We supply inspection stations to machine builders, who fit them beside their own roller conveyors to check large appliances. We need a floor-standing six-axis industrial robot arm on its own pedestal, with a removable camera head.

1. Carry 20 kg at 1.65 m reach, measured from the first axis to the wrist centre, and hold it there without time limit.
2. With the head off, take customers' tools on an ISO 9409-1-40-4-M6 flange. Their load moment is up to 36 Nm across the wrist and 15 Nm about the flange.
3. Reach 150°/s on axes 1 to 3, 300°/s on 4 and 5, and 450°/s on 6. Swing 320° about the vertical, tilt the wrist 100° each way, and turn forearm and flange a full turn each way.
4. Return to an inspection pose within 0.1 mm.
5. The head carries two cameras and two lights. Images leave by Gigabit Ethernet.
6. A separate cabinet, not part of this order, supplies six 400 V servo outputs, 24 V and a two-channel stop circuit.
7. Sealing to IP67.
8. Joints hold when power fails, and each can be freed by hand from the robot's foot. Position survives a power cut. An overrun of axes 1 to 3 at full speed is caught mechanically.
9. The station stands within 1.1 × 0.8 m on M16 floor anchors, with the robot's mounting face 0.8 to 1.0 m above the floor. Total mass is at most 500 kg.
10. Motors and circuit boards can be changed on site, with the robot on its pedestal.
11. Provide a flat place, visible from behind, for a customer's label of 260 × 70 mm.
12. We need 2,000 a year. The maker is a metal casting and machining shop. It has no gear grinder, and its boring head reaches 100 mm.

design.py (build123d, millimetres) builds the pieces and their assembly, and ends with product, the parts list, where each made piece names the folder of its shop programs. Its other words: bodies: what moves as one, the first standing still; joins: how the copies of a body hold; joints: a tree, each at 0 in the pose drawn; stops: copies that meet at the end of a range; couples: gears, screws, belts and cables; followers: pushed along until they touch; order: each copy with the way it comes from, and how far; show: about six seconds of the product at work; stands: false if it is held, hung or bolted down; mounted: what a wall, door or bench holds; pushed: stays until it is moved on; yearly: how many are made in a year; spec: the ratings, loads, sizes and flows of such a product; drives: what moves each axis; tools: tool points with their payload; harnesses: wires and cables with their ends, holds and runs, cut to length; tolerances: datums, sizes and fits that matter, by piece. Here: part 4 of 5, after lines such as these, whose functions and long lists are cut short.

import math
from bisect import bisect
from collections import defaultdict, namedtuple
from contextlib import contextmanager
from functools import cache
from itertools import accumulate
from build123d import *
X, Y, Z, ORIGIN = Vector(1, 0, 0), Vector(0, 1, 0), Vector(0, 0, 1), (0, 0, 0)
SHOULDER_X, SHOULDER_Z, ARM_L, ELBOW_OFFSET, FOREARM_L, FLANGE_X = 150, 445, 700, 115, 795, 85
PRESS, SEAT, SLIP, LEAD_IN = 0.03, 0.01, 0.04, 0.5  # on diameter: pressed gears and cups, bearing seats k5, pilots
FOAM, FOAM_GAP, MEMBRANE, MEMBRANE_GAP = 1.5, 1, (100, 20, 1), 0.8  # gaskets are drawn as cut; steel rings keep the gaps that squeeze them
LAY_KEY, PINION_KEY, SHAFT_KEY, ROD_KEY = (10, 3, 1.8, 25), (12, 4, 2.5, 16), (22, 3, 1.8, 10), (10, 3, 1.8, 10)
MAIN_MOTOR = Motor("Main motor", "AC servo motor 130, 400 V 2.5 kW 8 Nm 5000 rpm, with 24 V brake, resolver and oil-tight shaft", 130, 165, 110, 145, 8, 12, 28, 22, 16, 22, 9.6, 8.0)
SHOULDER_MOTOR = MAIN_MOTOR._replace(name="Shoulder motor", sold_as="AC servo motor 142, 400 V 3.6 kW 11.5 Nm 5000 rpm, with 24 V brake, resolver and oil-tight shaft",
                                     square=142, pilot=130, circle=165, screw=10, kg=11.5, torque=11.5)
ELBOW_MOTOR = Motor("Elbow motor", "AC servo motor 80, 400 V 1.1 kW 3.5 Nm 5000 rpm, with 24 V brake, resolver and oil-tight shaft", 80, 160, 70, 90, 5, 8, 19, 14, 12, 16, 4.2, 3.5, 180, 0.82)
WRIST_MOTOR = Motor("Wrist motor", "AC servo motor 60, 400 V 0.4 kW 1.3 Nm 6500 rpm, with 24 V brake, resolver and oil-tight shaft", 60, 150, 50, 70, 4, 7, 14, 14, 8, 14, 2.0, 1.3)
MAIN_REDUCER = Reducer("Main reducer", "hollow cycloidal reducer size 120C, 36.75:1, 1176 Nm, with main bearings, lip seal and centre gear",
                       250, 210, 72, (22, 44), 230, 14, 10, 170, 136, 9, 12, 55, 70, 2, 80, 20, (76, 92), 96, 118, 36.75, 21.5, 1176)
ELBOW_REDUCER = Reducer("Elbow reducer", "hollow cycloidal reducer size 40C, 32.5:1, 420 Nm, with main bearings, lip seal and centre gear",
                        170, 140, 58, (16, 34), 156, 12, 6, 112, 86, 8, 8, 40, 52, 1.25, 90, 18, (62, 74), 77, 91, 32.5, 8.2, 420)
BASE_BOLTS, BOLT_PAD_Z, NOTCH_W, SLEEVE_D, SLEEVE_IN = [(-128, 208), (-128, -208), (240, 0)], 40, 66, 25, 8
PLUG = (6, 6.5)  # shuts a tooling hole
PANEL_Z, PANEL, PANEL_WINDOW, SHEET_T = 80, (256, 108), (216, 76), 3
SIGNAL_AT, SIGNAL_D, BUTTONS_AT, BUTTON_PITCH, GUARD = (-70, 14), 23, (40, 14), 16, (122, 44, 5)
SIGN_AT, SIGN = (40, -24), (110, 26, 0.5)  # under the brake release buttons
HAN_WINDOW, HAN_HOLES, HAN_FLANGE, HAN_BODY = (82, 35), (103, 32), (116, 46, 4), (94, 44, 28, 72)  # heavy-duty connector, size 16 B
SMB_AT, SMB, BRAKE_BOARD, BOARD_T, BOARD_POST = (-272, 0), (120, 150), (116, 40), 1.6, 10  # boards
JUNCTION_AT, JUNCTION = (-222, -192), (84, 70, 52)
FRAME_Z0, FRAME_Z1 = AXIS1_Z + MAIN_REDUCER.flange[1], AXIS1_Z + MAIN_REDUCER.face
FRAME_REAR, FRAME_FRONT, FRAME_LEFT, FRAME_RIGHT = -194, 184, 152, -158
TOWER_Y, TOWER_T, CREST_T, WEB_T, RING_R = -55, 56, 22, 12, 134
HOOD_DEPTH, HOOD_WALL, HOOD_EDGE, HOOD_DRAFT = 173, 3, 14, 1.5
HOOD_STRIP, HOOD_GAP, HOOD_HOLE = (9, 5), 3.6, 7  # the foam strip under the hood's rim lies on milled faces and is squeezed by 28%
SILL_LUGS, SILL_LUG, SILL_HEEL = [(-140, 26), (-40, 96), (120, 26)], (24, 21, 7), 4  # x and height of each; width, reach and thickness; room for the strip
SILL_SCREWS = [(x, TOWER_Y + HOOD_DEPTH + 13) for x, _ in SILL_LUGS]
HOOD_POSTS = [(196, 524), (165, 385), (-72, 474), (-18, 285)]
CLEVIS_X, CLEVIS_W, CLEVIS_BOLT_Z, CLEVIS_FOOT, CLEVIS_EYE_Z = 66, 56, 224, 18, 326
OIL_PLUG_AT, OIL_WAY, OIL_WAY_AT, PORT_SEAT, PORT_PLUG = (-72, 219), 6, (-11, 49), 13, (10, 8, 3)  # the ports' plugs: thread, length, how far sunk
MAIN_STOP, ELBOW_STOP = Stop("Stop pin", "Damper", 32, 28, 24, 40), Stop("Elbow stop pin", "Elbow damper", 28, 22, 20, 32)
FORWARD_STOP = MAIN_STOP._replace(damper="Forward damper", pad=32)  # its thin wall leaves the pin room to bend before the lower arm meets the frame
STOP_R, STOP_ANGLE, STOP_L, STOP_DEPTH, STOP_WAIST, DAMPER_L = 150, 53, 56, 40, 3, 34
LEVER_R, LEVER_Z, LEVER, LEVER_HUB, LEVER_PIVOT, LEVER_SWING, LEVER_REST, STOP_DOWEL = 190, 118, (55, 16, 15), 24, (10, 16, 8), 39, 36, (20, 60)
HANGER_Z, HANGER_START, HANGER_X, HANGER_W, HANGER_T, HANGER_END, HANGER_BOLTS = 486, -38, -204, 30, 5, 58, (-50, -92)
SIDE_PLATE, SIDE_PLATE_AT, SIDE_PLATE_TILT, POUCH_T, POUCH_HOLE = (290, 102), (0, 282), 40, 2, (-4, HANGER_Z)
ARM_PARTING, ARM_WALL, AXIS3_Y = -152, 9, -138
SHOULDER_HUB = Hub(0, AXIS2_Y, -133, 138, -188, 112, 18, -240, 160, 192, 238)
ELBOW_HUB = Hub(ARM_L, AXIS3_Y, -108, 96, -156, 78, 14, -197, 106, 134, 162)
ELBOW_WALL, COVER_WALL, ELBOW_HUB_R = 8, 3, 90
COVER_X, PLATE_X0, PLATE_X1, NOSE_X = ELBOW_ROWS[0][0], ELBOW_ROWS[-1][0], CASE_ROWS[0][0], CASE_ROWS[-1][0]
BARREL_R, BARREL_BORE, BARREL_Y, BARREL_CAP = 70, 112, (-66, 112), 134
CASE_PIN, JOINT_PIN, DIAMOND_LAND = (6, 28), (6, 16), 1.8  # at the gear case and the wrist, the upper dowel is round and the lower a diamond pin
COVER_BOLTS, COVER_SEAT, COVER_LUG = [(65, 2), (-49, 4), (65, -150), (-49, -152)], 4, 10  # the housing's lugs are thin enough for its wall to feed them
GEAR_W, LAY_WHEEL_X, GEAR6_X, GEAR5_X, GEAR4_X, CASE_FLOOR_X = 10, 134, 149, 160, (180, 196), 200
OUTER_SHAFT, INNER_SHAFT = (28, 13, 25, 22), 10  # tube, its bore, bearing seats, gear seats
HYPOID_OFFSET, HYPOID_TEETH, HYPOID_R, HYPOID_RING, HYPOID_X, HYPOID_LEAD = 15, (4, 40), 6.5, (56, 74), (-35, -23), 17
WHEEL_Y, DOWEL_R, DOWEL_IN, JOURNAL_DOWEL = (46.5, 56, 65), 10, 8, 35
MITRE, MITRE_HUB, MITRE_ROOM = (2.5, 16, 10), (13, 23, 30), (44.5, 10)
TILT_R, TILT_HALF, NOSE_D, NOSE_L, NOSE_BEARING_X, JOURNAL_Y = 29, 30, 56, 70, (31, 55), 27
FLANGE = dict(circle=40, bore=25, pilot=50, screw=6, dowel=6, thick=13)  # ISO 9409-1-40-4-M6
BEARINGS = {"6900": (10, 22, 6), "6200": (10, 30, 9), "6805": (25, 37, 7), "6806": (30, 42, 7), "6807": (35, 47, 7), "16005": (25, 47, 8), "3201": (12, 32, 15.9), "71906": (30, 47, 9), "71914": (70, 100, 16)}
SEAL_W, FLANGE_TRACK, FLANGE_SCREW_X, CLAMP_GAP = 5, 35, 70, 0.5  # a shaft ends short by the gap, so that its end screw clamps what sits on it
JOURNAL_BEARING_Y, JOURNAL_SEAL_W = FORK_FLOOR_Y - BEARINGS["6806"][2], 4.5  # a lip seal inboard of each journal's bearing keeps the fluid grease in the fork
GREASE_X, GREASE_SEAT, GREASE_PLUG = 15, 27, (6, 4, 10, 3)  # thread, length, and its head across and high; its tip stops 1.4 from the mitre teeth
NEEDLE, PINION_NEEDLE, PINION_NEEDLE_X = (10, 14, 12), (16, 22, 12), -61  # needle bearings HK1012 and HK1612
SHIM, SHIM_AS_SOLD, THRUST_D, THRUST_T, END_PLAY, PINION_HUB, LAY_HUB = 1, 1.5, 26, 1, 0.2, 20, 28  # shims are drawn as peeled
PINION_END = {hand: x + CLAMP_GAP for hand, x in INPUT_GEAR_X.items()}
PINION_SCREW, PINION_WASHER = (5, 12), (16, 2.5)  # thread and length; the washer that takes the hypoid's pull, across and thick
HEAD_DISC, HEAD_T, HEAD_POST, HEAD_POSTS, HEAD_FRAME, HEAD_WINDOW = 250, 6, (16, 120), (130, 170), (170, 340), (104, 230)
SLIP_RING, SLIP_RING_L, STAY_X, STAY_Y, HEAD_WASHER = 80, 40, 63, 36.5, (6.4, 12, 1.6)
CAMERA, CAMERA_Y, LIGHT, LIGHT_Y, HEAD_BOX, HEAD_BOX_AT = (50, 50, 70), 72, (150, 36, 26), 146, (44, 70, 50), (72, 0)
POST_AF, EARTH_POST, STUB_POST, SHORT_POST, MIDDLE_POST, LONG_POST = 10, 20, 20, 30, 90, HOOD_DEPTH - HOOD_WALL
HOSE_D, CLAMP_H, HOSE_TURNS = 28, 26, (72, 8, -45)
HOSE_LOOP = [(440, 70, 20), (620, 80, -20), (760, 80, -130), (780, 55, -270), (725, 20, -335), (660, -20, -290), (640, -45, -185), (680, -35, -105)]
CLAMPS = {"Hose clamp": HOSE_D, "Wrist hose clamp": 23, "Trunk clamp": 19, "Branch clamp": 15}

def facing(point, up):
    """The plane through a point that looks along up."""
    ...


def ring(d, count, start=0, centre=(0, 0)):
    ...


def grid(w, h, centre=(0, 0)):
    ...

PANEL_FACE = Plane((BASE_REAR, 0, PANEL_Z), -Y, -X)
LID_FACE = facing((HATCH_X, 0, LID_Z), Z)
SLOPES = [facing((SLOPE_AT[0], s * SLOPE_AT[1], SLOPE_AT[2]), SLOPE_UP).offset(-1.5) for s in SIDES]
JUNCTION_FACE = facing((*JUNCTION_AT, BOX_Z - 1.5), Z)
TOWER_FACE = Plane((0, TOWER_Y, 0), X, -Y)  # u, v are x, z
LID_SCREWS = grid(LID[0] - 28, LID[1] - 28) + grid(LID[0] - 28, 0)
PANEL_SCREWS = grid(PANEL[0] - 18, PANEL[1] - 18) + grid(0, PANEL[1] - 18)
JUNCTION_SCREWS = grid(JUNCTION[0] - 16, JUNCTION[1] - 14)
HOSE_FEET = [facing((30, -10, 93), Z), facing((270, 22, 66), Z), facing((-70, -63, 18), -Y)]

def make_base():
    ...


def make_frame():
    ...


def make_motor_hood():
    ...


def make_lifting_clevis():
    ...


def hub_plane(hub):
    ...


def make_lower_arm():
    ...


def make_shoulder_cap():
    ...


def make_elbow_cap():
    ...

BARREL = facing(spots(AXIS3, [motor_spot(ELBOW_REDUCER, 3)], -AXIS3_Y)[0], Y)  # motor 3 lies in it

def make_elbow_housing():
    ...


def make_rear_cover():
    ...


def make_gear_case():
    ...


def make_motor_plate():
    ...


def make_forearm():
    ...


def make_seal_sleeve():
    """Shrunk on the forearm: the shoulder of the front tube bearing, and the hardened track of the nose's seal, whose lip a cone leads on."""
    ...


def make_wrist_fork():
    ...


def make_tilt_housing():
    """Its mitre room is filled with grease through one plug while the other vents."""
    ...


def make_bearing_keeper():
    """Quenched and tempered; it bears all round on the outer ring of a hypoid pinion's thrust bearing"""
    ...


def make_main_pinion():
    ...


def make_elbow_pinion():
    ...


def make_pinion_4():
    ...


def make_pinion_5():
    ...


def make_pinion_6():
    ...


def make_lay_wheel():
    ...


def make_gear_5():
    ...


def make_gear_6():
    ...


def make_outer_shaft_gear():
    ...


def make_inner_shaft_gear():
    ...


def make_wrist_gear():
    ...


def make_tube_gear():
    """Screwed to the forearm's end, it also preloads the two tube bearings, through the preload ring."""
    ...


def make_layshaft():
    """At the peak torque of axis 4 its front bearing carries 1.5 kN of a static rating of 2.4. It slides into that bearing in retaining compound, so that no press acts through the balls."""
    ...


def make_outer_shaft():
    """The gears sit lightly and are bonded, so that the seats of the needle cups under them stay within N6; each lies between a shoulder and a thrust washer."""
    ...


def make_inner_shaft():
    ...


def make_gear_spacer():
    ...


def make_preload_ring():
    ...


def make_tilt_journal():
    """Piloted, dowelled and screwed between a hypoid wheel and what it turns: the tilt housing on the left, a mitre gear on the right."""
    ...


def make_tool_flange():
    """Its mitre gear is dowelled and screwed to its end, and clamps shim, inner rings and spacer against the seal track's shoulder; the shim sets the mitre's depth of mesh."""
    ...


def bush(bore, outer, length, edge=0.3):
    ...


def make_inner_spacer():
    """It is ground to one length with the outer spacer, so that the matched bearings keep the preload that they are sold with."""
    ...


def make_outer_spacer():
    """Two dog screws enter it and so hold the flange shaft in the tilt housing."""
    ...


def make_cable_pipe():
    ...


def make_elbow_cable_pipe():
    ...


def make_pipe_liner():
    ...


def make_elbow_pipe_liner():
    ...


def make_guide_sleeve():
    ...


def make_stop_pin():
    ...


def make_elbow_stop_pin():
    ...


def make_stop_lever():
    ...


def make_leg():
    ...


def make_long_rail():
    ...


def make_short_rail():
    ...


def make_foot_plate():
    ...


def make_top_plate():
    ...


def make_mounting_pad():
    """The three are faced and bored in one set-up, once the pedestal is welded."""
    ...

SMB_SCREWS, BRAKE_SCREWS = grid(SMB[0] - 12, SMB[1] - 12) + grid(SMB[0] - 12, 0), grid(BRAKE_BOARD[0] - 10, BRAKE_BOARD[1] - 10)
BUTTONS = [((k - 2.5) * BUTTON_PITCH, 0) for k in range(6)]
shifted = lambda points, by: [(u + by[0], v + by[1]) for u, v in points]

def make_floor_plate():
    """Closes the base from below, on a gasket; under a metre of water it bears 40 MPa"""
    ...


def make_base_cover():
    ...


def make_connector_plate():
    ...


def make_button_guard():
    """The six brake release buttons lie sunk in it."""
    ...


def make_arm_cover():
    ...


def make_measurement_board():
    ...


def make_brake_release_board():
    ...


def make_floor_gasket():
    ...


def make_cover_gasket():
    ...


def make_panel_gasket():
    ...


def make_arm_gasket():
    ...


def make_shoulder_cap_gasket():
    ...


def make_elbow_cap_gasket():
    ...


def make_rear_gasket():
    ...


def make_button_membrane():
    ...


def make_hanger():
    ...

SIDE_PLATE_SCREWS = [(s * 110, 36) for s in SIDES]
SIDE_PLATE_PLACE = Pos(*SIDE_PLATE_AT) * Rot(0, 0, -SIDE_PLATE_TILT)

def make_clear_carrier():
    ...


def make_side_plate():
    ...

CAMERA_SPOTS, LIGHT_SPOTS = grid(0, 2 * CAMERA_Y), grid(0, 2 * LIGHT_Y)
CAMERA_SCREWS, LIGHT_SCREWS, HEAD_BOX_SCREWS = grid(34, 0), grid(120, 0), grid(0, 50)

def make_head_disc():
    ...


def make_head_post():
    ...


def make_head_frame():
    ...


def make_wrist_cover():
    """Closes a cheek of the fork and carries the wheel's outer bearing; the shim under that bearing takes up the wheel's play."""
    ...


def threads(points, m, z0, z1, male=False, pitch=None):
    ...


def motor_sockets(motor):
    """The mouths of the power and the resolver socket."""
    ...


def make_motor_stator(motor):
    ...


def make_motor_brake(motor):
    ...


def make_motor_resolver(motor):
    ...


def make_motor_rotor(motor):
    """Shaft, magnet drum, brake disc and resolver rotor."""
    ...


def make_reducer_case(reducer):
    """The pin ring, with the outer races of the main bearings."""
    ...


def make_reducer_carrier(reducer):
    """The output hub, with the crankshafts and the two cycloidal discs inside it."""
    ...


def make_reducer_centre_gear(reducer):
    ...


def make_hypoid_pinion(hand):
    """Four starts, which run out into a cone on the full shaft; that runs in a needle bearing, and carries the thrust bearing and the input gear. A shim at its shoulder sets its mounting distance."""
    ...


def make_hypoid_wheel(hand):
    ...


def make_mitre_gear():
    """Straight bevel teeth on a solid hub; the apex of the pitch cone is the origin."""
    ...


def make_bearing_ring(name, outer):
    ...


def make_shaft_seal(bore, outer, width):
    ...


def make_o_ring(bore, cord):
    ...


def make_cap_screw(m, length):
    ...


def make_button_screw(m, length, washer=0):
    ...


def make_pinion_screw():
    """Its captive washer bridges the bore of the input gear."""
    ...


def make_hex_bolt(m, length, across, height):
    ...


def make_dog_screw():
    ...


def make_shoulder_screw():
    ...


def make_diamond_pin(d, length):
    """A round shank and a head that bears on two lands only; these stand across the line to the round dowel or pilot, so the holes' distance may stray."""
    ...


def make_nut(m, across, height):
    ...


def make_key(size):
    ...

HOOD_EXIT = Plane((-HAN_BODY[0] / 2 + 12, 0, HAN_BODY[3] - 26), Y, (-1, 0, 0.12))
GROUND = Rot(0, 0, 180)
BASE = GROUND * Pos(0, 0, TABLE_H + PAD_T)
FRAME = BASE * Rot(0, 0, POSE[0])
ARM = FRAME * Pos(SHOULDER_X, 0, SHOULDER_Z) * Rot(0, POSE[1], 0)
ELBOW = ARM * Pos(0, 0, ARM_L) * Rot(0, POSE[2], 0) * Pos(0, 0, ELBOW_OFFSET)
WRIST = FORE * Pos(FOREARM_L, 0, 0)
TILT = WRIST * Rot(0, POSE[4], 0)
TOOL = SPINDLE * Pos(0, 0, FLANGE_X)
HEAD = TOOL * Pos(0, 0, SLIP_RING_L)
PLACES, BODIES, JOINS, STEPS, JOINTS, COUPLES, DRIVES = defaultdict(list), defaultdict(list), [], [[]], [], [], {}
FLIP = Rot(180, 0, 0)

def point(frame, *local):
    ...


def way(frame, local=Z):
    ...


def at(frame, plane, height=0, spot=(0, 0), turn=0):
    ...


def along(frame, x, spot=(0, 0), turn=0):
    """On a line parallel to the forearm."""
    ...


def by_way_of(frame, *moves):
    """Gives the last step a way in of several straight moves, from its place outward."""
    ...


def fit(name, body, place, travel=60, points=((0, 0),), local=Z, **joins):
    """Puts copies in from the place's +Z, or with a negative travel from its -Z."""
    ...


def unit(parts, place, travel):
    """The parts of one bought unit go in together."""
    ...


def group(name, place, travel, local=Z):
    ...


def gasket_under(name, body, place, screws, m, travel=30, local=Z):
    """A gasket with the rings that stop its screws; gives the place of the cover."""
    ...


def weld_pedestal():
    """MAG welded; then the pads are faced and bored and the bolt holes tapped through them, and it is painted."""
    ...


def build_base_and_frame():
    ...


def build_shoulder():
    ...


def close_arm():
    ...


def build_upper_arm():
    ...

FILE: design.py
def fit_connectors():
    panel = gasket_under("Panel gasket", "base", at(BASE, PANEL_FACE), PANEL_SCREWS, 5)
    buttons = panel * Pos(*BUTTONS_AT)
    with group("connector plate", panel, 80):
        sheet = fit("Connector plate", "base", panel)
        fit("Signal socket", "base", panel * Pos(*SIGNAL_AT, SHEET_T))
        fit("Socket nut", "base", panel * Pos(*SIGNAL_AT) * FLIP)
        fit("Button membrane", "base", buttons * Pos(0, 0, SHEET_T), glue=sheet)
        fit("Brake sign", "base", panel * Pos(*SIGN_AT, SHEET_T), glue=sheet)
        fit("Washer M4", "base", buttons * Pos(0, 0, SHEET_T), 30, BRAKE_SCREWS)
        fit("Button guard", "base", buttons * Pos(0, 0, SHEET_T + MEMBRANE_GAP))
        fit("Board spacer", "base", buttons * FLIP, 30, BRAKE_SCREWS)
        fit("Button screw M3x12", "base", buttons * Pos(0, 0, SHEET_T + MEMBRANE_GAP + GUARD[2]), 40, BRAKE_SCREWS)
        with group("brake release unit", panel, -50):
            board = fit("Brake release board", "base", buttons * Pos(0, 0, -BOARD_POST - BOARD_T))
            fit("Brake button", "base", buttons * Pos(0, 0, -BOARD_POST), 30, BUTTONS, solder=board)
        fit("Button screw M3x6", "base", buttons * FLIP * Pos(0, 0, BOARD_POST + BOARD_T), 30, BRAKE_SCREWS)
    fit("Button screw M5x12", "base", panel * Pos(0, 0, SHEET_T), 30, PANEL_SCREWS)
    fit("Signal plug", "base", panel * Pos(*SIGNAL_AT, SHEET_T))
    for slope, kind in zip(SLOPES, ("Power", "User")):
        seat = at(BASE, slope)
        fit(f"{kind} socket", "base", seat)
        fit("Screw M4x12", "base", seat * Pos(0, 0, HAN_FLANGE[2]), 50, grid(*HAN_HOLES))
        fit(f"{kind} hood", "base", seat * Pos(0, 0, HAN_BODY[2]))
    fit("Junction box", "base", at(BASE, JUNCTION_FACE), 15)
    fit("Screw M4x12", "base", at(BASE, JUNCTION_FACE, 4), 20, JUNCTION_SCREWS)


def fit_vision_head():
    top = HEAD * Pos(0, 0, HEAD_T)
    front = top * Pos(0, 0, HEAD_POST[1])
    with group("slip ring", TOOL, 60):
        hub, _ = unit([("Slip ring hub", "flange", TOOL), ("Slip ring case", "tilt", along(TILT, FLANGE_X))], TOOL, 60)
        fit("Dowel 6x16", "flange", HEAD * Pos(FLANGE["circle"] / 2, 0, -8), press=hub)
        # This pin leaves with the slip ring, so that nothing stands out of the bare tool flange
        fit("Diamond pin 6x16", "flange", TOOL * Pos(FLANGE["circle"] / 2, 0, DOWEL_IN) * FLIP * Rot(0, 0, 90), press=hub)
    fit("Button screw M4x10", "tilt", at(TILT, facing((STAY_X, STAY_Y + 3, 0), Y)))
    with group("vision head", HEAD, 60):
        fit("Head disc", "flange", HEAD)
        for name, spots_, screws in (("Camera", CAMERA_SPOTS, CAMERA_SCREWS), ("Head box", [HEAD_BOX_AT], HEAD_BOX_SCREWS)):
            fit(name, "flange", top, 60, spots_)
            fit("Screw M4x12", "flange", HEAD * FLIP, 30, [p for spot in spots_ for p in shifted(screws, spot)])
        fit("Head post", "flange", top, 60, grid(*HEAD_POSTS))
        fit("Screw M6x18", "flange", HEAD * FLIP, 30, grid(*HEAD_POSTS))
        with group("light frame", HEAD, 60):
            fit("Head frame", "flange", front)
            fit("Bar light", "flange", front * Pos(0, 0, HEAD_T), 60, LIGHT_SPOTS)
            fit("Screw M4x12", "flange", front * FLIP, 30, [p for spot in LIGHT_SPOTS for p in shifted(LIGHT_SCREWS, spot)])
        fit("Screw M6x18", "flange", front * Pos(0, 0, HEAD_T), 50, grid(*HEAD_POSTS))
    fit("Washer M6", "flange", top, 200, ring(FLANGE["circle"], 4, 45))
    fit("Screw M6x55", "flange", top * Pos(0, 0, HEAD_WASHER[2]), 200, ring(FLANGE["circle"], 4, 45))
    for body, frame, foot, turn in zip(("elbow", "elbow", "forearm"), (ELBOW, ELBOW, WRIST), HOSE_FEET, HOSE_TURNS):
        fit("Hose clamp" if body == "elbow" else "Wrist hose clamp", body, at(frame, foot, turn=turn))


def close_covers():
    lid = gasket_under("Cover gasket", "base", at(BASE, LID_FACE), LID_SCREWS, 5, -200, X)
    fit("Base cover", "base", lid)
    by_way_of(BASE, (0, 0, 10), (-200, 0, 0))
    fit("Button screw M5x12", "base", lid * Pos(0, 0, SHEET_T), 20, LID_SCREWS)
    fit("Motor hood", "frame", FRAME, 200, local=Y)
    fit("Button screw M6x12", "frame", at(FRAME, TOWER_FACE, -HOOD_DEPTH) * FLIP, 30, [(x, -z) for x, z in HOOD_POSTS])
    fit("Screw M6x18", "frame", FRAME * Pos(0, 0, FRAME_Z1 + SILL_LUG[2]), 40, SILL_SCREWS)
    fit("Lifting clevis", "frame", FRAME * Pos(CLEVIS_X, 0, 0), local=Y)
    fit("Screw M10x30", "frame", at(FRAME, facing((CLEVIS_X, FRAME_LEFT + CLEVIS_FOOT - 2, CLEVIS_BOLT_Z), Y)), 90, grid(28, 0))
    caps = [("Shoulder cap", "lower arm", at(ARM, hub_plane(SHOULDER_HUB), SHOULDER_HUB.top) * FLIP, SHOULDER_HUB.cap),
            ("Elbow cap", "lower arm", at(ARM, hub_plane(ELBOW_HUB), ELBOW_HUB.top) * FLIP, ELBOW_HUB.cap), ("Elbow cap", "elbow", at(ELBOW, BARREL, BARREL_Y[1]), BARREL_CAP)]
    for name, body, seat, d in caps:
        place = gasket_under(f"{name} gasket", body, seat, ring(d - 14, 6), 4)
        fit(name, body, place)
        fit("Button screw M4x10", body, place * Pos(0, 0, COVER_WALL), 30, ring(d - 14, 6))
    with group("rear gasket", ELBOW, -80, X):
        fit("Rear gasket", "elbow", along(ELBOW, COVER_X - FOAM))
        fit("Gap ring 5x10", "elbow", along(ELBOW, COVER_X - FOAM_GAP), 10, COVER_BOLTS)
    fit("Rear cover", "elbow", ELBOW * Pos(-FOAM_GAP, 0, 0), -80, local=X)
    fit("Screw M5x16", "elbow", along(ELBOW, COVER_X - FOAM_GAP - COVER_SEAT) * FLIP, 80, [(y, -z) for y, z in COVER_BOLTS])


def hang_side_plate():
    back = along(FRAME, HANGER_X - POUCH_T)
    with group("side plate", FRAME, -100, X):
        fit("Hanger", "frame", FRAME)
        fit("Clear carrier", "frame", back, -40)
        fit("Side plate", "frame", back * Pos(0, 0, -SHEET_T) * SIDE_PLATE_PLACE, -40)
        for place, thick in [(back * Pos(*POUCH_HOLE), HANGER_T)] + [(back * SIDE_PLATE_PLACE * Pos(*p, -SHEET_T), SHEET_T) for p in SIDE_PLATE_SCREWS]:
            fit(f"Button screw M5x{POUCH_T + thick + 5}", "frame", place * FLIP, 30)
            fit("Nut M5", "frame", place * Pos(0, 0, POUCH_T + thick), 30)
    fit("Button screw M5x12", "frame", at(FRAME, TOWER_FACE, WEB_T + HANGER_T), 40, [(x, HANGER_Z) for x in HANGER_BOLTS])


weld_pedestal()
with group("robot", BASE, 60):
    build_base_and_frame()
    build_shoulder()
    with group("upper arm", ELBOW, 60, Y):
        build_upper_arm()
    fit("Screw M8x30", "lower arm", at(ARM, hub_plane(ELBOW_HUB), AXIS3_Y - ELBOW_HUB.web) * FLIP, 90, ring(ELBOW_REDUCER.hub_circle, ELBOW_REDUCER.hub_bolts))
fit("Washer M16", "base", BASE * Pos(0, 0, BOLT_PAD_Z), 70, BASE_BOLTS)
fit("Bolt M16x70", "base", BASE * Pos(0, 0, BOLT_PAD_Z + 3), 100, BASE_BOLTS)
fit_connectors()
fit_vision_head()
close_arm()
close_covers()
hang_side_plate()

# ======== Wiring ========
# The inverters guard the windings by their current; thermistors and their wires are left out
# The controller stands in its own cabinet; its two-channel stop circuit breaks RELEASE with contacts, and opens the drives' contactors once the brakes have closed.
#   U, V, W of each axis: its inverter, 400 V; 5.2 A on axis 1, 7.5 A on 2, 2.6 A on 3, 1.2 A on 4 to 6; power cable, main harness
#   PE: power cable, main harness, each motor, and a post in the castings of the base, the frame and the lower arm; the screens meet on the measurement board, and go from there to a post of their own
#   RELEASE and +24VB: brake supply, 24 V 2.4 A; power cable, brake release board with a 3.15 A fuse in each and a 1 A fuse for each brake, main harness, the six brakes; the buttons draw on +24VB, which a battery's plug feeds at the power socket in a power cut
#   +24V: logic supply, 24 V 0.1 A, with RS-485; signal cable, measurement board, which excites and reads the six resolvers
#   DA to DD: Gigabit Ethernet on four screened 100 ohm pairs, which also power the vision head from an injector in the cabinet (IEEE 802.3bt, 54 V 0.6 A); its M12 plugs are X-coded, and their shells carry the screens; outside the castings they are IP67, like the lights' M8 plugs;
#     floor hose, main harness, arm hose, slip ring, head box, two cameras

PHASES = [("1 mm2", 5.2), ("1 mm2", 7.5), ("0.75 mm2", 2.6)] + [("0.5 mm2", 1.2)] * 3
BRAKE_AMPS = (0.6, 0.6, 0.4, 0.25, 0.25, 0.25)
CORE_COLOURS = ("white", "brown", "green", "yellow", "grey", "pink", "blue", "red")
CAMERA_PAIRS = [[(f"{pair}+", 0.15), (f"{pair}-", 0.15)] for pair in ("DA", "DB", "DD")] + [[("DC-", 0.15), ("DC+", 0.15)]]
SIGNAL_NETS = [("+24V", 0.1), ("GND", 0.1), ("RS_A", 0.05), ("RS_B", 0.05), ("PE", 0)]
RESOLVER_PLUGS = {"J2": (1, 2), "J3": (3, 4), "J4": (5, 6)}
PAIR, PAIR_D = "2xAWG28 screened PTFE twisted pair 100 ohm robot cable", 2.7  # each pair is a cable of its own, and bears 740 degrees of twist a metre
WIRE = "PTFE flex 600 V"


def resolver_pairs(axis):
    """Each winding's pair, with its screen."""
    return [[f"{winding}_P", f"{winding}_N", "PE"] for winding in ("EXC", f"SIN{axis}", f"COS{axis}")]


def end(on, by, place, **more):
    return {"on": on, "by": by, "at": point(place), "out": way(place), "row": way(place, X), **more}


def earth_end(number, out):
    return end(f"Earth post-{number}", "ring M6", at(PLACES["Earth post"][number - 1], Plane((0, 0, EARTH_POST), Z, out)))


def floor_end(x, y):
    return {"by": "open", "at": point(GROUND, x, y, 40), "out": [0, 0, 1]}


def held(clamp, number):
    place = PLACES[clamp][number - 1]
    return {"by": f"{clamp}-{number}", "at": point(place, 0, 0, CLAMP_H), "along": way(place, X)}


def covered(cover, *via):
    return {"via": list(via), "cover": cover}


def cable(kind, d, start, stop, nets, pins=(1, 1)):
    cores = [[net, str(pins[0] + k), str(pins[1] + k), "screen" if net == "PE" else CORE_COLOURS[k], amps] for k, (net, amps) in enumerate(nets)]
    return {"kind": kind, "d": d, "from": start, "to": stop, "cores": cores}


def led(frame, *points):
    return [point(frame, *p) for p in points]


POWER_SEAT, SIGNAL_SEAT, GLAND_SEAT = at(BASE, SLOPES[0]), PLACES["Signal socket"][0], PLACES["Hose elbow"][0]


def main_harness():
    """From the base through the three hollow reducers, in braid. It is clamped untwisted at the middle of each range, and lies along axes 1, 2 and 3 for 270, 250 and 190, so it twists 670 degrees a metre at most"""
    ends = {"power": end("Power socket-1", "ferrule", POWER_SEAT * Pos(0, 0, -10) * FLIP, pins={str(k + 1): point(POWER_SEAT, 6 * (k // 4) - 18, 6 * (k % 4) - 9, -10) for k in range(28)}),
            "base earth": earth_end(1, -X - Y), "screen earth": earth_end(2, Y - X), "frame earth": earth_end(3, -X), "arm earth": earth_end(4, X + Y),
            "brake in": {"board": "Brake release board-1", "ref": "J1"}, "brakes": {"board": "Brake release board-1", "ref": "J2"},
            **{ref: {"board": "Measurement board-1", "ref": ref, "keyed": "by label and branch length"} for ref in RESOLVER_PLUGS},
            "camera in": end("Junction box-1", "M12 8", at(BASE, JUNCTION_FACE) * FLIP), "camera out": end("Hose elbow-1", "M12 8", GLAND_SEAT * Pos(0, 0, -10) * FLIP)}
    holds = {"base": held("Trunk clamp", 1), "deck": held("Trunk clamp", 2), "tower": held("Branch clamp", 1), "arm": held("Branch clamp", 2), "elbow": held("Branch clamp", 3)}
    runs = [covered("ties", "power", 310, "base"), ["brake in", 280, "base"], covered("ties", "brakes", 245, "base"), *[covered("ties", ref, 230, "base") for ref in RESOLVER_PLUGS], covered("ties", "camera in", 275, "base"),
            ["base earth", 200, "base"], ["J4", 160, "screen earth"], ["deck", 165, "frame earth"],
            ["arm", 470, *led(ARM, (-24, -162, 414), (-37, -165, 390), (-35, -180, 260), (-24, -211, 90)), "arm earth"],
            covered("braid", "base", 440, *led(BASE, (-25, 0, 35), (0, 0, 110), (0, 0, 280)), "deck"), covered("ties", "deck", 178, *led(FRAME, (65, 30, 366)), "tower"),
            covered("braid", "tower", 690, *led(ARM, (0, 0, 0), (0, -175, 0), (0, -218, 50), (0, -205, 150)), "arm"), covered("ties", "arm", 230, *led(ARM, (20, -175, 490)), "camera out"),
            covered("braid", "arm", 530, *led(ARM, (0, -168, 590), (0, -178, 664), (0, -140, ARM_L), (0, 0, ARM_L)), "elbow"),
            ["deck", 95, "motor 1"], ["deck", 105, "resolver 1"], covered("ties", "deck", 280, "motor 2"), ["deck", 255, "resolver 2"],
            ["elbow", 75, "motor 3"], ["elbow", 75, "resolver 3"],
            ["elbow", 185, *led(ELBOW, (-25, 68, -110), (-85, 55, -95)), "motor 4"], ["elbow", 220, *led(ELBOW, (-25, 68, -110), (-100, 45, -105)), "resolver 4"],
            *[covered("ties", "elbow", 270, *led(ELBOW, (-25, 66, -108), (-85, 20, -60)), f"motor {axis}") for axis in (5, 6)],
            *[["elbow", length, *led(ELBOW, (-25, 66, -108), (-100, 20, -60)), f"resolver {axis}"] for axis, length in ((5, 280), (6, 290))]]
    wires = [[net, f"power.{25 + k}", f"brake in.{k + 1}", f"0.5 mm2 {colour} {WIRE}", 2.4] for k, (net, colour) in enumerate((("+24VB", "red"), ("GND", "blue"), ("RELEASE", "orange")))]
    posts = ["power.28", "base earth.1", "frame earth.1", "arm earth.1"]
    wires += [["PE", a, b, f"1.5 mm2 green-yellow {WIRE}"] for a, b in zip(posts, posts[1:])] + [["PE", "J4.19", "screen earth.1", "0.75 mm2 green-yellow flex"]]
    cables = [cable(PAIR, PAIR_D, "camera in", "camera out", pair, (2 * k + 1, 2 * k + 1)) for k, pair in enumerate(CAMERA_PAIRS)]
    cables += [cable(PAIR, PAIR_D, ref, f"resolver {axis}", [(net, 0.02) for net in pair], (9 * half + 3 * k + 1, 3 * k + 1))
               for ref, axes in RESOLVER_PLUGS.items() for half, axis in enumerate(axes) for k, pair in enumerate(resolver_pairs(axis))]
    for axis, motor in enumerate([MAIN_MOTOR, SHOULDER_MOTOR, ELBOW_MOTOR] + [WRIST_MOTOR] * 3, 1):
        number, (size, amps) = int(DRIVES[axis][0][-1]), PHASES[axis - 1]
        for name, plug, socket in zip((f"motor {axis}", f"resolver {axis}"), ("Mini-Fit 2x3", "Micro-Fit 2x5"), motor_sockets(motor)):
            ends[name] = end(f"{motor.name} resolver-{number}", plug, at(PLACES[f"{motor.name} resolver"][number - 1], socket), keyed="by label and branch length")
        for k, (phase, colour) in enumerate((("U", "brown"), ("V", "black"), ("W", "grey"), ("PE", "green-yellow")), 1):
            wires.append([phase + str(axis) * (k < 4), f"power.{4 * axis - 4 + k}", f"motor {axis}.{k}", f"{size} {colour} {WIRE}", amps * (k < 4)])
        for net, pin, contact, colour in ((f"BRAKE{axis}", axis, 5, "red"), ("GND", axis + 6, 6, "blue")):
            wires.append([net, f"brakes.{pin}", f"motor {axis}.{contact}", f"0.25 mm2 {colour} {WIRE}", BRAKE_AMPS[axis - 1]])
    return {"name": "Main", "after": "Junction box-1", "ends": ends, "holds": holds, "runs": runs, "wires": wires, "cables": cables}


def lead(name, first, last, run, line, cover=None, **more):
    via = ["a", *run, "b"]
    return {"name": name, "ends": {"a": first, "b": last}, "runs": [covered(cover, *via) if cover else via], "cables": [line], **more}


def camera_line():
    return cable("8x0.14 screened robot cable, four twisted pairs, Cat6", 6, "a", "b", sum(CAMERA_PAIRS, []))


def arm_hose():
    """Its loop under the forearm winds up as axis 4 turns; the bare cable goes on round axis 5 to the slip ring."""
    ends = {"a": end("Hose elbow-1", "lead", GLAND_SEAT * facing((0, 26, 17), Y).location), "b": end("Slip ring case-1", "M12 8", at(TILT, facing((FLANGE_X + 16, -SLIP_RING / 2, 0), -Y)))}
    runs = [covered("conduit 21", "a", 630, *led(ARM, (10, -280, 620), (20, -224, 765), (30, -140, 880)), "crown", 290, *led(ELBOW, (100, 66, 112)), "nose"),
            covered("conduit 17", "nose", 1120, *led(ELBOW, *HOSE_LOOP), "wrist"),
            ["wrist", 240, *led(WRIST, (-35, -110, -45), (10, -140, -70)), "b"]]
    return {"name": "Arm hose", "ends": ends, "holds": {"crown": held("Hose clamp", 1), "nose": held("Hose clamp", 2), "wrist": held("Wrist hose clamp", 1)}, "runs": runs, "cables": [camera_line()]}


def head_socket(spot, out):
    return HEAD * facing(spot, out).location


def head_leads():
    x, lights_z = HEAD_BOX_AT[0], 2 * HEAD_T + HEAD_POST[1] + LIGHT[2] / 2
    yield lead("Head lead", end("Slip ring hub-1", "lead", HEAD), end("Head box-1", "M12 8", head_socket((x - 13, 0, HEAD_T + HEAD_BOX[2]), Z), keyed="by label"), [200], camera_line())
    for k, s in enumerate((-1, 1), 1):
        yield lead(f"Camera lead {k}", end("Head box-1", "M12 8", head_socket((x + 12, s * HEAD_BOX[1] / 2, 31), Y * s), keyed="by label"),
                   end(f"Camera-{k}", "M12 8", head_socket((0, s * (CAMERA_Y + CAMERA[1] / 2), 31), Y * s)), [175], camera_line())
        yield lead(f"Light lead {k}", end("Head box-1", "M8 3", head_socket((x + HEAD_BOX[0] / 2, s * 20, 40), X), keyed="by label"),
                   end(f"Bar light-{k}", "M8 3", head_socket((LIGHT[0] / 2, s * LIGHT_Y, lights_z), X)), [215], cable("2x0.25 cable", 3.5, "a", "b", [("LED+", 0.35), ("LED-", 0.35)]))


HARNESSES = [
    main_harness(),
    lead("Signal", end("Signal socket-1", "solder", SIGNAL_SEAT * Pos(0, 0, -16) * FLIP, pitch=3), {"board": "Measurement board-1", "ref": "J1", "keyed": "by label and branch length"}, [165],
         cable("4x0.25 screened cable, two twisted pairs", 4, "a", "b", SIGNAL_NETS), after="Junction box-1"),
    lead("Power cable", end("Power socket-1", "heavy-duty", at(POWER_SEAT * Pos(0, 0, HAN_BODY[2]), HOOD_EXIT, 52), drawn="Power hood-1", amps=16), floor_end(-478, 196),
         [1000, *led(BASE, (-486, 196, -50), (-480, 196, -400))], {"kind": "28x1.5 grey motor cable", "d": 21, "from": "a", "to": "b", "amps": max(amps for _, amps in PHASES)}),
    lead("Signal cable", end("Signal socket-1", "M23 12", SIGNAL_SEAT * Pos(0, 0, 68), drawn="Signal plug-1"), floor_end(-480, 90),
         [1015, *led(BASE, (-486, 80, 30), (-484, 88, -400))], cable("4x0.25 screened white cable, two twisted pairs", 8, "a", "b", SIGNAL_NETS)),
    lead("Floor hose", end("Junction box-1", "lead", at(BASE, JUNCTION_FACE) * facing((-JUNCTION[0] / 2 - 36, 0, JUNCTION[2] / 2), -X).location), floor_end(-450, -205),
         [1112, *led(BASE, (-395, -200, 118), (-436, -205, -20), (-446, -205, -400))], camera_line(), cover="conduit 23"),
    arm_hose(),
    *head_leads(),
]


# ======== The pieces ========

ORANGE, WHITE, ALUMINIUM = "#e4661f paint", "#dddbd3 paint", "aluminium 6061-T6"
MADE = [
    ("mild steel S235", WHITE, "Foot plate, Leg, Long rail, Short rail, Top plate, Mounting pad"),
    ("ductile iron", ORANGE, "Base, Frame, Lower arm, Forearm, Tilt housing, Lifting clevis"),
    ("aluminium A356", ORANGE, "Elbow housing, Gear case, Wrist fork"),
    ("aluminium A380", ORANGE, "Motor hood, Rear cover, Shoulder cap, Elbow cap"),
    (ALUMINIUM, ORANGE, "Motor plate, Wrist cover"),
    ("aluminium 5052-H32", ORANGE, "Floor plate"),
    ("steel DC01", ORANGE, "Base cover, Connector plate, Arm cover"),
    ("mild steel S235", ORANGE, "Hanger"),
    ("case-hardening steel 16MnCr5", "steel", "Main pinion, Elbow pinion, Pinion 4, Pinion 5, Pinion 6, Layshaft, Lay wheel, Tube gear, Gear 5, Gear 6, Outer shaft gear, Inner shaft gear, Wrist gear"),
    ("alloy steel 42CrMo4", "steel", "Outer shaft, Tilt journal"),
    ("alloy steel 42CrMo4", "nickel", "Tool flange"),
    ("steel C45", "steel", "Preload ring, Inner spacer, Outer spacer"),
    ("hardened shaft steel", "steel", "Inner shaft"),
    ("alloy steel 42CrMo4", "blackened steel", "Bearing keeper"),
    ("steel C45", "blackened steel", "Seal sleeve, Gear spacer, Cable pipe, Elbow cable pipe, Guide sleeve"),
    ("alloy steel 42CrMo4", ORANGE, "Stop pin, Elbow stop pin, Stop lever"),
    (ALUMINIUM, "aluminium", "Head disc, Head post, Head frame"),
    ("aluminium 5052-H32", "#cdd3cf paint", "Side plate"),
    ("PC", "clear", "Clear carrier"),
    ("foam", "black foam", "Floor gasket, Cover gasket, Panel gasket, Arm gasket, Shoulder cap gasket, Elbow cap gasket, Rear gasket"),
    ("silicone", "black rubber", "Button membrane"),
    ("acetal (POM)", "black plastic", "Button guard, Pipe liner, Elbow pipe liner"),
    ("FR4", "green plastic", "Measurement board, Brake release board"),
]
PIECES = {name: {"folder": name.lower().replace(" ", "_"), "material": material, "finish": finish} for material, finish, names in MADE for name in names.split(", ")}


def bought(name, sold_as, finish="steel", grams=None, **more):
    PIECES[name] = {"bought": sold_as, "finish": finish, **({"grams": round(grams, 1)} if grams else {}), **more}


for size in (MAIN_MOTOR, SHOULDER_MOTOR, ELBOW_MOTOR, WRIST_MOTOR):
    for part, look, share in (("stator", "black paint", 560), ("rotor", "steel", 250), ("brake", "dark grey paint", 130), ("resolver", "black paint", 60)):
        bought(f"{size.name} {part}", size.sold_as, look, size.kg * share)
for size in (MAIN_REDUCER, ELBOW_REDUCER):
    bought(f"{size.name} case", size.sold_as, ORANGE, size.kg * 380)
    bought(f"{size.name} carrier", size.sold_as, "blackened steel", size.kg * 480, threads=threads(ring(size.hub_circle, size.hub_bolts), size.hub_screw, 0, 2.2 * size.hub_screw))
    bought(f"{size.name} centre gear", size.sold_as, "steel", size.kg * 140)
# The hypoid sets and mitre gears are no stock parts: a gear cutter makes them to drawing, and their flanks are drawn with flat facets
for number, hand, rear in ((5, "right", PINION_END[1]), (6, "left", PINION_END[-1])):
    lapped = f"hypoid gear set {HYPOID_TEETH[0]}:{HYPOID_TEETH[1]}, {hand} hand, hardened and lapped as a pair"
    bought(f"Hypoid pinion {number}", lapped, grams=95, threads=threads([(0, 0)], 5, rear, rear + 12))
    bought(f"Hypoid wheel {number}", lapped, grams=250)
OPEN, SEALED = "deep-groove ball bearing {}", "sealed ball bearing {}-2RS, FKM contact lips,"
for size, kind in (("6900", ""), ("6200", ""), ("6805", SEALED), ("6806", OPEN), ("6807", SEALED), ("16005", OPEN), ("3201", "double-row angular-contact ball bearing {}"),
                   ("71906", "angular-contact ball bearing {}, matched back to back with light preload,"), ("71914", "angular-contact ball bearing {}")):
    sold_as = (kind + " {}x{}x{}").format(size, *BEARINGS[size]) if kind else f"BEARING {size}"
    for part in ("inner", "outer"):
        bought(f"Bearing {size} {part} ring", sold_as, material="bearing steel 100Cr6")
STANDARDS = {"Screw": "ISO4762", "Button screw": "ISO7380", "Bolt": "ISO4017", "Nut": "ISO4032", "Washer": "ISO7089", "Dowel": "ISO2338",
             "Key": "hardened 42CrMo4 parallel key DIN 6885 A", "Spring pin": "spring pin ISO 8752",
             "Gap ring": f"shim ring DIN 988, {FOAM_GAP} thick,", "Peel shim": f"laminated peelable shim ring, {SHIM_AS_SOLD} thick as sold,"}
SEALS = {"Shaft seal": "radial shaft seal DIN 3760", "O-ring": "O-ring ISO 3601"}
for kind, _, size in (name.rpartition(" ") for name in PLACES):
    if kind in STANDARDS:
        bought(f"{kind} {size}", f"{STANDARDS[kind]} {size}", "blackened steel" if kind in ("Screw", "Bolt") else "zinc steel")
    elif kind in SEALS:
        bought(f"{kind} {size}", f"{SEALS[kind]} {size} FKM", "black rubber", material="rubber FKM")
bought("Mitre gear", "mitre gear module {}, {} teeth, face {}, carburised and lapped".format(*MITRE), grams=95, threads=threads([(0, 0)], 8, JOURNAL_Y, MITRE_HUB[0]))
bought("Distance ring", "steel distance ring 10x13x4", grams=2)
bought("Needle bearing", "sealed drawn cup needle bearing HK1012-RS 10x14x12", grams=4)
bought("Pinion needle bearing", "drawn cup needle bearing HK1612 16x22x12", grams=12)
bought("Dog screw", "dog-point set screw ISO 4028 M5x6", "blackened steel", threads=threads([(0, 0)], 5, 4.5, 0, True))
bought("Shoulder screw", "shoulder screw ISO 7379 10x16, M8", "blackened steel", threads=threads([(0, 0)], LEVER_PIVOT[2], 0, -13, True))
bought("Stop dowel", "hardened dowel pin ISO 8734 {} m6 x {}".format(*STOP_DOWEL))
for size in (CASE_PIN, JOINT_PIN):
    bought("Diamond pin {}x{}".format(*size), "diamond locating pin {} x {}, hardened and ground, shank r6, head g6".format(*size))
bought("Sealing plug", "ball expander plug 6", "zinc steel")
bought("Thrust washer", f"thrust washer {INNER_SHAFT}x{THRUST_D}x{THRUST_T}", "bronze", 4, material="phosphor bronze")
bought("End screw", "button head screw M4x8 with captive washer 14", "zinc steel", 2, threads=threads([(0, 0)], 4, 0, -8, True))
bought("Pinion screw", "button head screw M{}x{}, 10.9, with captive hardened washer {}x{}".format(*PINION_SCREW, *PINION_WASHER), "zinc steel", 6,
       threads=threads([(0, 0)], PINION_SCREW[0], 0, PINION_WASHER[1] - PINION_SCREW[1], True))
bought("Grease plug", "hexagon head screw plug M{}x{} with sealing ring".format(*GREASE_PLUG), "zinc steel", 3, threads=threads([(0, 0)], GREASE_PLUG[0], 0, -GREASE_PLUG[1], True))
bought("Oil plug", "magnetic oil plug M12x10 with sealing ring", "zinc steel", 22, threads=threads([(0, 0)], 12, 0, -10, True))
# A port's plug has no head to seat on: its coat of sealant closes and locks the thread, and it is renewed at each oil change
bought("Port plug", "hexagon socket screw plug M{}x{}, precoated with oil-tight thread lock to DIN 267-27".format(*PORT_PLUG), "zinc steel", 4, threads=threads([(0, 0)], PORT_PLUG[0], 0, -PORT_PLUG[1], True))
for size, grams in ((MAIN_STOP, 33), (FORWARD_STOP, 14), (ELBOW_STOP, 20)):
    bought(size.damper, f"polyurethane tube {size.tip}x{size.pad}, 90 Shore A, {DAMPER_L} long", "black rubber", grams)
bought("Hood seal", "self-adhesive closed-cell EPDM foam strip {}x{}".format(*HOOD_STRIP), "black foam", 14, material="foam")
bought("Board spacer", "hexagon spacer M3x10, tapped through", "brass", 2, threads=threads([(0, 0)], 3, 0, BOARD_POST))
bought("Stub post", f"hexagon spacer M6x{STUB_POST}, tapped through", "zinc steel", 10, threads=threads([(0, 0)], 6, 0, STUB_POST))
bought("Earth post", f"earthing pillar M6x{EARTH_POST} with stud, toothed washers and nut", "brass", 20, threads=threads([(0, 0)], 6, 0, -10, True))
for name, length in (("Short post", SHORT_POST), ("Middle post", MIDDLE_POST), ("Long post", LONG_POST)):
    bought(name, f"hexagon spacer M6x{length} with stud", "zinc steel", 0.66 * length, threads=threads([(0, 0)], 6, 0, -10, True) + threads([(0, 0)], 6, length, length - 14))
# The sockets, the junction box and the hose elbow come with their own gaskets; the user socket is a spare and has no wires
for kind, top, weight in (("Power", "side-entry hood", 420), ("User", "protection cover", 110)):
    for part, look, grams in (("socket", "#8f9191 paint", 260), ("hood", "#b4b8ba paint", weight)):
        bought(f"{kind} {part}", f"heavy-duty connector set 16 B, IP67, 40 poles 16 A 500 V: bulkhead socket with two levers, and {top}", look, grams)
bought("Signal socket", "M23 panel socket, 12 poles, IP67", "nickel", 60, threads=threads([(0, 0)], SIGNAL_D, 0, -16, True, 1) + threads([(0, 0)], SIGNAL_D, 3, 18, True, 1))
bought("Signal plug", "M23 cable plug, 12 poles, IP67", "nickel", 110, threads=threads([(0, 0)], SIGNAL_D, 6, 18, pitch=1))
bought("Socket nut", "lock nut M23x1", "nickel", 8, threads=threads([(0, 0)], SIGNAL_D, 0, 4, pitch=1))
bought("Brake button", "tactile push button switch 6x6x12.5, 24 V 50 mA", "dark grey plastic", 1)
bought("Brake sign", "self-adhesive aluminium sign {}x{}x{}, black on yellow: Arm drops! Hold it up before you free axis 2 or 3".format(*SIGN), "#f2c230 paint", 4)
bought("Junction box", "terminal box with conduit fitting and lead, IP67", "black plastic", 180)
bought("Hose elbow", "conduit elbow M20x1.5 with feed-through and lead, IP67", "black plastic", 45, threads=threads([(0, 0)], 20, 0, -10, True, 1.5))
bought("Fitting nut", "lock nut M20x1.5", "black plastic", 3, threads=threads([(0, 0)], 20, 0, 5, pitch=1.5))
for name, d in CLAMPS.items():
    bought(name, f"rubber-lined cable clamp {d} on an M6 stud", "black plastic", d + 8, threads=threads([(0, 0)], 6, 0, -8, True))
for part, grams in (("hub", 260), ("case", 190)):
    bought(f"Slip ring {part}", "rotary feed-through (slip ring) for a robot flange, Gigabit Ethernet with PoE, IP67", "aluminium", grams)
bought("Camera", "GigE inspection camera with 16 mm lens, PoE 4 W, IP67", "black paint", 420, threads=threads(CAMERA_SCREWS, 4, 0, 8))
bought("Bar light", "LED bar light 24 V 8 W, IP67", "aluminium", 190, threads=threads(LIGHT_SCREWS, 4, 0, 8))
bought("Head box", "PoE-powered Gigabit switch with two PoE outlets and a 24 V light driver, 3 W, IP67", "dark grey paint", 220, threads=threads(HEAD_BOX_SCREWS, 4, 0, 8))


def copies(name, shape):
    return [place * shape for place in PLACES[name]]


if __name__ == "__main__":
    assembly = Compound(children=[
        *copies("Foot plate", make_foot_plate()),  # Foot plate
        *copies("Leg", make_leg()),  # Leg
        *copies("Long rail", make_long_rail()),  # Long rail
        *copies("Short rail", make_short_rail()),  # Short rail
        *copies("Top plate", make_top_plate()),  # Top plate
        *copies("Mounting pad", make_mounting_pad()),  # Mounting pad
        *copies("Base", make_base()),  # Base
        *copies("Frame", make_frame()),  # Frame
        *copies("Lower arm", make_lower_arm()),  # Lower arm
        *copies("Forearm", make_forearm()),  # Forearm
        *copies("Tilt housing", make_tilt_housing()),  # Tilt housing
        *copies("Lifting clevis", make_lifting_clevis()),  # Lifting clevis
        *copies("Elbow housing", make_elbow_housing()),  # Elbow housing
        *copies("Gear case", make_gear_case()),  # Gear case
        *copies("Wrist fork", make_wrist_fork()),  # Wrist fork
        *copies("Motor hood", make_motor_hood()),  # Motor hood
        *copies("Rear cover", make_rear_cover()),  # Rear cover
        *copies("Shoulder cap", make_shoulder_cap()),  # Shoulder cap
        *copies("Elbow cap", make_elbow_cap()),  # Elbow cap
        *copies("Motor plate", make_motor_plate()),  # Motor plate
        *copies("Wrist cover", make_wrist_cover()),  # Wrist cover
        *copies("Floor plate", make_floor_plate()),  # Floor plate
        *copies("Base cover", make_base_cover()),  # Base cover
        *copies("Connector plate", make_connector_plate()),  # Connector plate
        *copies("Arm cover", make_arm_cover()),  # Arm cover
        *copies("Hanger", make_hanger()),  # Hanger
        *copies("Stop lever", make_stop_lever()),  # Stop lever
        *copies("Main pinion", make_main_pinion()),  # Main pinion
        *copies("Elbow pinion", make_elbow_pinion()),  # Elbow pinion
        *copies("Pinion 4", make_pinion_4()),  # Pinion 4
        *copies("Pinion 5", make_pinion_5()),  # Pinion 5
        *copies("Pinion 6", make_pinion_6()),  # Pinion 6
        *copies("Layshaft", make_layshaft()),  # Layshaft
        *copies("Lay wheel", make_lay_wheel()),  # Lay wheel
        *copies("Tube gear", make_tube_gear()),  # Tube gear
        *copies("Gear 5", make_gear_5()),  # Gear 5
        *copies("Gear 6", make_gear_6()),  # Gear 6
        *copies("Outer shaft gear", make_outer_shaft_gear()),  # Outer shaft gear
        *copies("Inner shaft gear", make_inner_shaft_gear()),  # Inner shaft gear
        *copies("Wrist gear", make_wrist_gear()),  # Wrist gear
        *copies("Outer shaft", make_outer_shaft()),  # Outer shaft
        *copies("Tilt journal", make_tilt_journal()),  # Tilt journal
        *copies("Preload ring", make_preload_ring()),  # Preload ring
        *copies("Seal sleeve", make_seal_sleeve()),  # Seal sleeve
        *copies("Bearing keeper", make_bearing_keeper()),  # Bearing keeper
        *copies("Tool flange", make_tool_flange()),  # Tool flange
        *copies("Inner shaft", make_inner_shaft()),  # Inner shaft
        *copies("Gear spacer", make_gear_spacer()),  # Gear spacer
        *copies("Inner spacer", make_inner_spacer()),  # Inner spacer
        *copies("Outer spacer", make_outer_spacer()),  # Outer spacer
        *copies("Cable pipe", make_cable_pipe()),  # Cable pipe
        *copies("Elbow cable pipe", make_elbow_cable_pipe()),  # Elbow cable pipe
        *copies("Guide sleeve", make_guide_sleeve()),  # Guide sleeve
        *copies("Stop pin", make_stop_pin()),  # Stop pin
        *copies("Elbow stop pin", make_elbow_stop_pin()),  # Elbow stop pin
        *copies("Head disc", make_head_disc()),  # Head disc
        *copies("Head post", make_head_post()),  # Head post
        *copies("Head frame", make_head_frame()),  # Head frame
        *copies("Side plate", make_side_plate()),  # Side plate
        *copies("Clear carrier", make_clear_carrier()),  # Clear carrier
        *copies("Floor gasket", make_floor_gasket()),  # Floor gasket
        *copies("Cover gasket", make_cover_gasket()),  # Cover gasket
        *copies("Panel gasket", make_panel_gasket()),  # Panel gasket
        *copies("Arm gasket", make_arm_gasket()),  # Arm gasket
        *copies("Shoulder cap gasket", make_shoulder_cap_gasket()),  # Shoulder cap gasket
        *copies("Elbow cap gasket", make_elbow_cap_gasket()),  # Elbow cap gasket
        *copies("Rear gasket", make_rear_gasket()),  # Rear gasket
        *copies("Button membrane", make_button_membrane()),  # Button membrane
        *copies("Button guard", make_button_guard()),  # Button guard
        *copies("Pipe liner", make_pipe_liner()),  # Pipe liner
        *copies("Elbow pipe liner", make_elbow_pipe_liner()),  # Elbow pipe liner
        *copies("Measurement board", make_measurement_board()),  # Measurement board
        *copies("Brake release board", make_brake_release_board()),  # Brake release board
        *copies("Main motor stator", make_motor_stator(MAIN_MOTOR)),  # Main motor stator
        *copies("Main motor rotor", make_motor_rotor(MAIN_MOTOR)),  # Main motor rotor
        *copies("Main motor brake", make_motor_brake(MAIN_MOTOR)),  # Main motor brake
        *copies("Main motor resolver", make_motor_resolver(MAIN_MOTOR)),  # Main motor resolver
        *copies("Shoulder motor stator", make_motor_stator(SHOULDER_MOTOR)),  # Shoulder motor stator
        *copies("Shoulder motor rotor", make_motor_rotor(SHOULDER_MOTOR)),  # Shoulder motor rotor
        *copies("Shoulder motor brake", make_motor_brake(SHOULDER_MOTOR)),  # Shoulder motor brake
        *copies("Shoulder motor resolver", make_motor_resolver(SHOULDER_MOTOR)),  # Shoulder motor resolver
        *copies("Elbow motor stator", make_motor_stator(ELBOW_MOTOR)),  # Elbow motor stator
        *copies("Elbow motor rotor", make_motor_rotor(ELBOW_MOTOR)),  # Elbow motor rotor
        *copies("Elbow motor brake", make_motor_brake(ELBOW_MOTOR)),  # Elbow motor brake
        *copies("Elbow motor resolver", make_motor_resolver(ELBOW_MOTOR)),  # Elbow motor resolver
        *copies("Wrist motor stator", make_motor_stator(WRIST_MOTOR)),  # Wrist motor stator
        *copies("Wrist motor rotor", make_motor_rotor(WRIST_MOTOR)),  # Wrist motor rotor
        *copies("Wrist motor brake", make_motor_brake(WRIST_MOTOR)),  # Wrist motor brake
        *copies("Wrist motor resolver", make_motor_resolver(WRIST_MOTOR)),  # Wrist motor resolver
        *copies("Main reducer case", make_reducer_case(MAIN_REDUCER)),  # Main reducer case
        *copies("Main reducer carrier", make_reducer_carrier(MAIN_REDUCER)),  # Main reducer carrier
        *copies("Main reducer centre gear", make_reducer_centre_gear(MAIN_REDUCER)),  # Main reducer centre gear
        *copies("Elbow reducer case", make_reducer_case(ELBOW_REDUCER)),  # Elbow reducer case
        *copies("Elbow reducer carrier", make_reducer_carrier(ELBOW_REDUCER)),  # Elbow reducer carrier
        *copies("Elbow reducer centre gear", make_reducer_centre_gear(ELBOW_REDUCER)),  # Elbow reducer centre gear
        *copies("Hypoid pinion 5", make_hypoid_pinion(1)),  # Hypoid pinion 5
        *copies("Hypoid wheel 5", make_hypoid_wheel(1)),  # Hypoid wheel 5
        *copies("Hypoid pinion 6", make_hypoid_pinion(-1)),  # Hypoid pinion 6
        *copies("Hypoid wheel 6", make_hypoid_wheel(-1)),  # Hypoid wheel 6
        *copies("Bearing 6900 inner ring", make_bearing_ring("6900", False)),  # Bearing 6900 inner ring
        *copies("Bearing 6900 outer ring", make_bearing_ring("6900", True)),  # Bearing 6900 outer ring
        *copies("Bearing 6200 inner ring", make_bearing_ring("6200", False)),  # Bearing 6200 inner ring
        *copies("Bearing 6200 outer ring", make_bearing_ring("6200", True)),  # Bearing 6200 outer ring
        *copies("Bearing 6805 inner ring", make_bearing_ring("6805", False)),  # Bearing 6805 inner ring
        *copies("Bearing 6805 outer ring", make_bearing_ring("6805", True)),  # Bearing 6805 outer ring
        *copies("Bearing 6806 inner ring", make_bearing_ring("6806", False)),  # Bearing 6806 inner ring
        *copies("Bearing 6806 outer ring", make_bearing_ring("6806", True)),  # Bearing 6806 outer ring
        *copies("Bearing 6807 inner ring", make_bearing_ring("6807", False)),  # Bearing 6807 inner ring
        *copies("Bearing 6807 outer ring", make_bearing_ring("6807", True)),  # Bearing 6807 outer ring
        *copies("Bearing 16005 inner ring", make_bearing_ring("16005", False)),  # Bearing 16005 inner ring
        *copies("Bearing 16005 outer ring", make_bearing_ring("16005", True)),  # Bearing 16005 outer ring
        *copies("Bearing 3201 inner ring", make_bearing_ring("3201", False)),  # Bearing 3201 inner ring
        *copies("Bearing 3201 outer ring", make_bearing_ring("3201", True)),  # Bearing 3201 outer ring
        *copies("Bearing 71906 inner ring", make_bearing_ring("71906", False)),  # Bearing 71906 inner ring
        *copies("Bearing 71906 outer ring", make_bearing_ring("71906", True)),  # Bearing 71906 outer ring
        *copies("Bearing 71914 inner ring", make_bearing_ring("71914", False)),  # Bearing 71914 inner ring
        *copies("Bearing 71914 outer ring", make_bearing_ring("71914", True)),  # Bearing 71914 outer ring
        *copies("Shaft seal 55x70", make_shaft_seal(55, 70, 8)),  # Shaft seal 55x70
        *copies("O-ring 213x2", make_o_ring(213, 2)),  # O-ring 213x2
        *copies("Screw M10x40", make_cap_screw(10, 40)),  # Screw M10x40
        *copies("Screw M12x40", make_cap_screw(12, 40)),  # Screw M12x40
        *copies("O-ring 113x2", make_o_ring(113, 2)),  # O-ring 113x2

        *copies("Spring pin 3x26", bush(0, 3, 26)),  # Spring pin 3x26
        *copies("Screw M8x25", make_cap_screw(8, 25)),  # Screw M8x25
        *copies("O-ring 133x2", make_o_ring(133, 2)),  # O-ring 133x2
        *copies("Screw M10x25", make_cap_screw(10, 25)),  # Screw M10x25
        *copies("Button screw M3x6", make_button_screw(3, 6)),  # Button screw M3x6
        *copies("Button screw M3x10", make_button_screw(3, 10)),  # Button screw M3x10
        *copies("Button screw M5x16", make_button_screw(5, 16)),  # Button screw M5x16
        *copies("Button screw M6x12", make_button_screw(6, 12)),  # Button screw M6x12
        *copies("Button screw M4x10", make_button_screw(4, 10)),  # Button screw M4x10
        *copies("Shaft seal 40x52", make_shaft_seal(40, 52, 8)),  # Shaft seal 40x52
        *copies("O-ring 143x2", make_o_ring(143, 2)),  # O-ring 143x2
        *copies("Screw M6x30", make_cap_screw(6, 30)),  # Screw M6x30
        *copies("O-ring 73x2", make_o_ring(73, 2)),  # O-ring 73x2
        *copies("Spring pin 3x17", bush(0, 3, 17)),  # Spring pin 3x17
        *copies("Screw M5x16", make_cap_screw(5, 16)),  # Screw M5x16
        *copies("Shaft seal 80x100", make_shaft_seal(80, 100, 10)),  # Shaft seal 80x100
        *copies("Key 3x10", make_key(ROD_KEY)),  # Key 3x10
        *copies("Key 3x25", make_key(LAY_KEY)),  # Key 3x25
        *copies("Shaft seal 25x35", make_shaft_seal(25, 35, 5)),  # Shaft seal 25x35
        *copies("Screw M5x30", make_cap_screw(5, 30)),  # Screw M5x30
        *copies("Dowel 6x28", bush(0, *CASE_PIN)),  # Dowel 6x28
        *copies("Diamond pin 6x28", make_diamond_pin(*CASE_PIN)),  # Diamond pin 6x28
        *copies("Diamond pin 6x16", make_diamond_pin(*JOINT_PIN)),  # Diamond pin 6x16
        *copies("Screw M5x20", make_cap_screw(5, 20)),  # Screw M5x20
        *copies("O-ring 53x2", make_o_ring(53, 2)),  # O-ring 53x2
        *copies("Spring pin 3x12", bush(0, 3, 12)),  # Spring pin 3x12
        *copies("Screw M4x14", make_cap_screw(4, 14)),  # Screw M4x14
        *copies("Screw M8x45", make_cap_screw(8, 45)),  # Screw M8x45
        *copies("Shaft seal 25x37", make_shaft_seal(25, 37, SEAL_W)),  # Shaft seal 25x37
        *copies("Shaft seal 30x42", make_shaft_seal(30, 42, JOURNAL_SEAL_W)),  # Shaft seal 30x42
        *copies("Shaft seal 35x47", make_shaft_seal(35, 47, SEAL_W)),  # Shaft seal 35x47
        *copies("Key 4x16", make_key(PINION_KEY)),  # Key 4x16
        *copies("Button screw M5x10", make_button_screw(5, 10)),  # Button screw M5x10
        *copies("Dowel 6x35", bush(0, 6, 35)),  # Dowel 6x35
        *copies("Screw M8x40", make_cap_screw(8, 40)),  # Screw M8x40
        *copies("Screw M8x55", make_cap_screw(8, 55)),  # Screw M8x55
        *copies("Peel shim 41x47", bush(41 + SLIP, 47 - SLIP, SHIM, 0)),  # Peel shim 41x47
        *copies("Peel shim 10x20", bush(10 + SLIP, 20 - SLIP, SHIM, 0)),  # Peel shim 10x20
        *copies("Peel shim 12x18", bush(12 + SLIP, 18 - SLIP, SHIM, 0)),  # Peel shim 12x18
        *copies("Peel shim 30x35", bush(30 + SLIP, 35 - SLIP, SHIM, 0)),  # Peel shim 30x35
        *copies("Peel shim 30x40", bush(30 + SLIP, 40 - SLIP, SHIM, 0)),  # Peel shim 30x40
        *copies("Dowel 6x16", bush(0, *JOINT_PIN)),  # Dowel 6x16
        *copies("Screw M6x18", make_cap_screw(6, 18)),  # Screw M6x18
        *copies("Screw M6x25", make_cap_screw(6, 25)),  # Screw M6x25
        *copies("Screw M8x30", make_cap_screw(8, 30)),  # Screw M8x30
        *copies("Washer M16", bush(17, 30, 3, 0)),  # Washer M16
        *copies("Bolt M16x70", make_hex_bolt(16, 70, 24, 10)),  # Bolt M16x70
        *copies("Gap ring 5x10", bush(5 + SLIP, 10 - SLIP, FOAM_GAP, 0)),  # Gap ring 5x10
        *copies("Washer M4", bush(4.3, 9, MEMBRANE_GAP, 0)),  # Washer M4
        *copies("Washer M6", bush(*HEAD_WASHER, 0)),  # Washer M6
        *copies("Button screw M3x12", make_button_screw(3, 12)),  # Button screw M3x12
        *copies("Button screw M5x12", make_button_screw(5, 12)),  # Button screw M5x12
        *copies("Screw M4x12", make_cap_screw(4, 12)),  # Screw M4x12
        *copies("Screw M6x55", make_cap_screw(6, 55)),  # Screw M6x55
        *copies("Screw M10x30", make_cap_screw(10, 30)),  # Screw M10x30
        *copies("Gap ring 4x8", bush(4 + SLIP, 8 - SLIP, FOAM_GAP, 0)),  # Gap ring 4x8
        *copies("Nut M5", make_nut(5, 8, 4.7)),  # Nut M5
        *copies("Mitre gear", make_mitre_gear()),  # Mitre gear
        *copies("Distance ring", bush(10.1, 13, LAY_WHEEL_X - PLATE_X1, 0)),  # Distance ring
        *copies("Needle bearing", bush(NEEDLE[0] + SLIP, *NEEDLE[1:])),  # Needle bearing
        *copies("Pinion needle bearing", bush(PINION_NEEDLE[0] + SLIP, *PINION_NEEDLE[1:])),  # Pinion needle bearing
        *copies("Dog screw", make_dog_screw()),  # Dog screw
        *copies("Shoulder screw", make_shoulder_screw()),  # Shoulder screw
        *copies("Stop dowel", bush(0, STOP_DOWEL[0] + 2 * SEAT, STOP_DOWEL[1], 1)),  # Stop dowel
        *copies("Sealing plug", bush(0, PLUG[0] + 2 * PRESS, PLUG[1])),  # Sealing plug
        *copies("Thrust washer", bush(INNER_SHAFT + 0.1, THRUST_D, THRUST_T, 0)),  # Thrust washer
        *copies("End screw", make_button_screw(4, 8, 14)),  # End screw
        *copies("Pinion screw", make_pinion_screw()),  # Pinion screw
        *copies("Grease plug", make_hex_bolt(*GREASE_PLUG)),  # Grease plug
        *copies("Oil plug", make_hex_bolt(12, 10, 19, 7)),  # Oil plug
        *copies("Damper", bush(MAIN_STOP.tip, MAIN_STOP.pad, DAMPER_L)),  # Damper
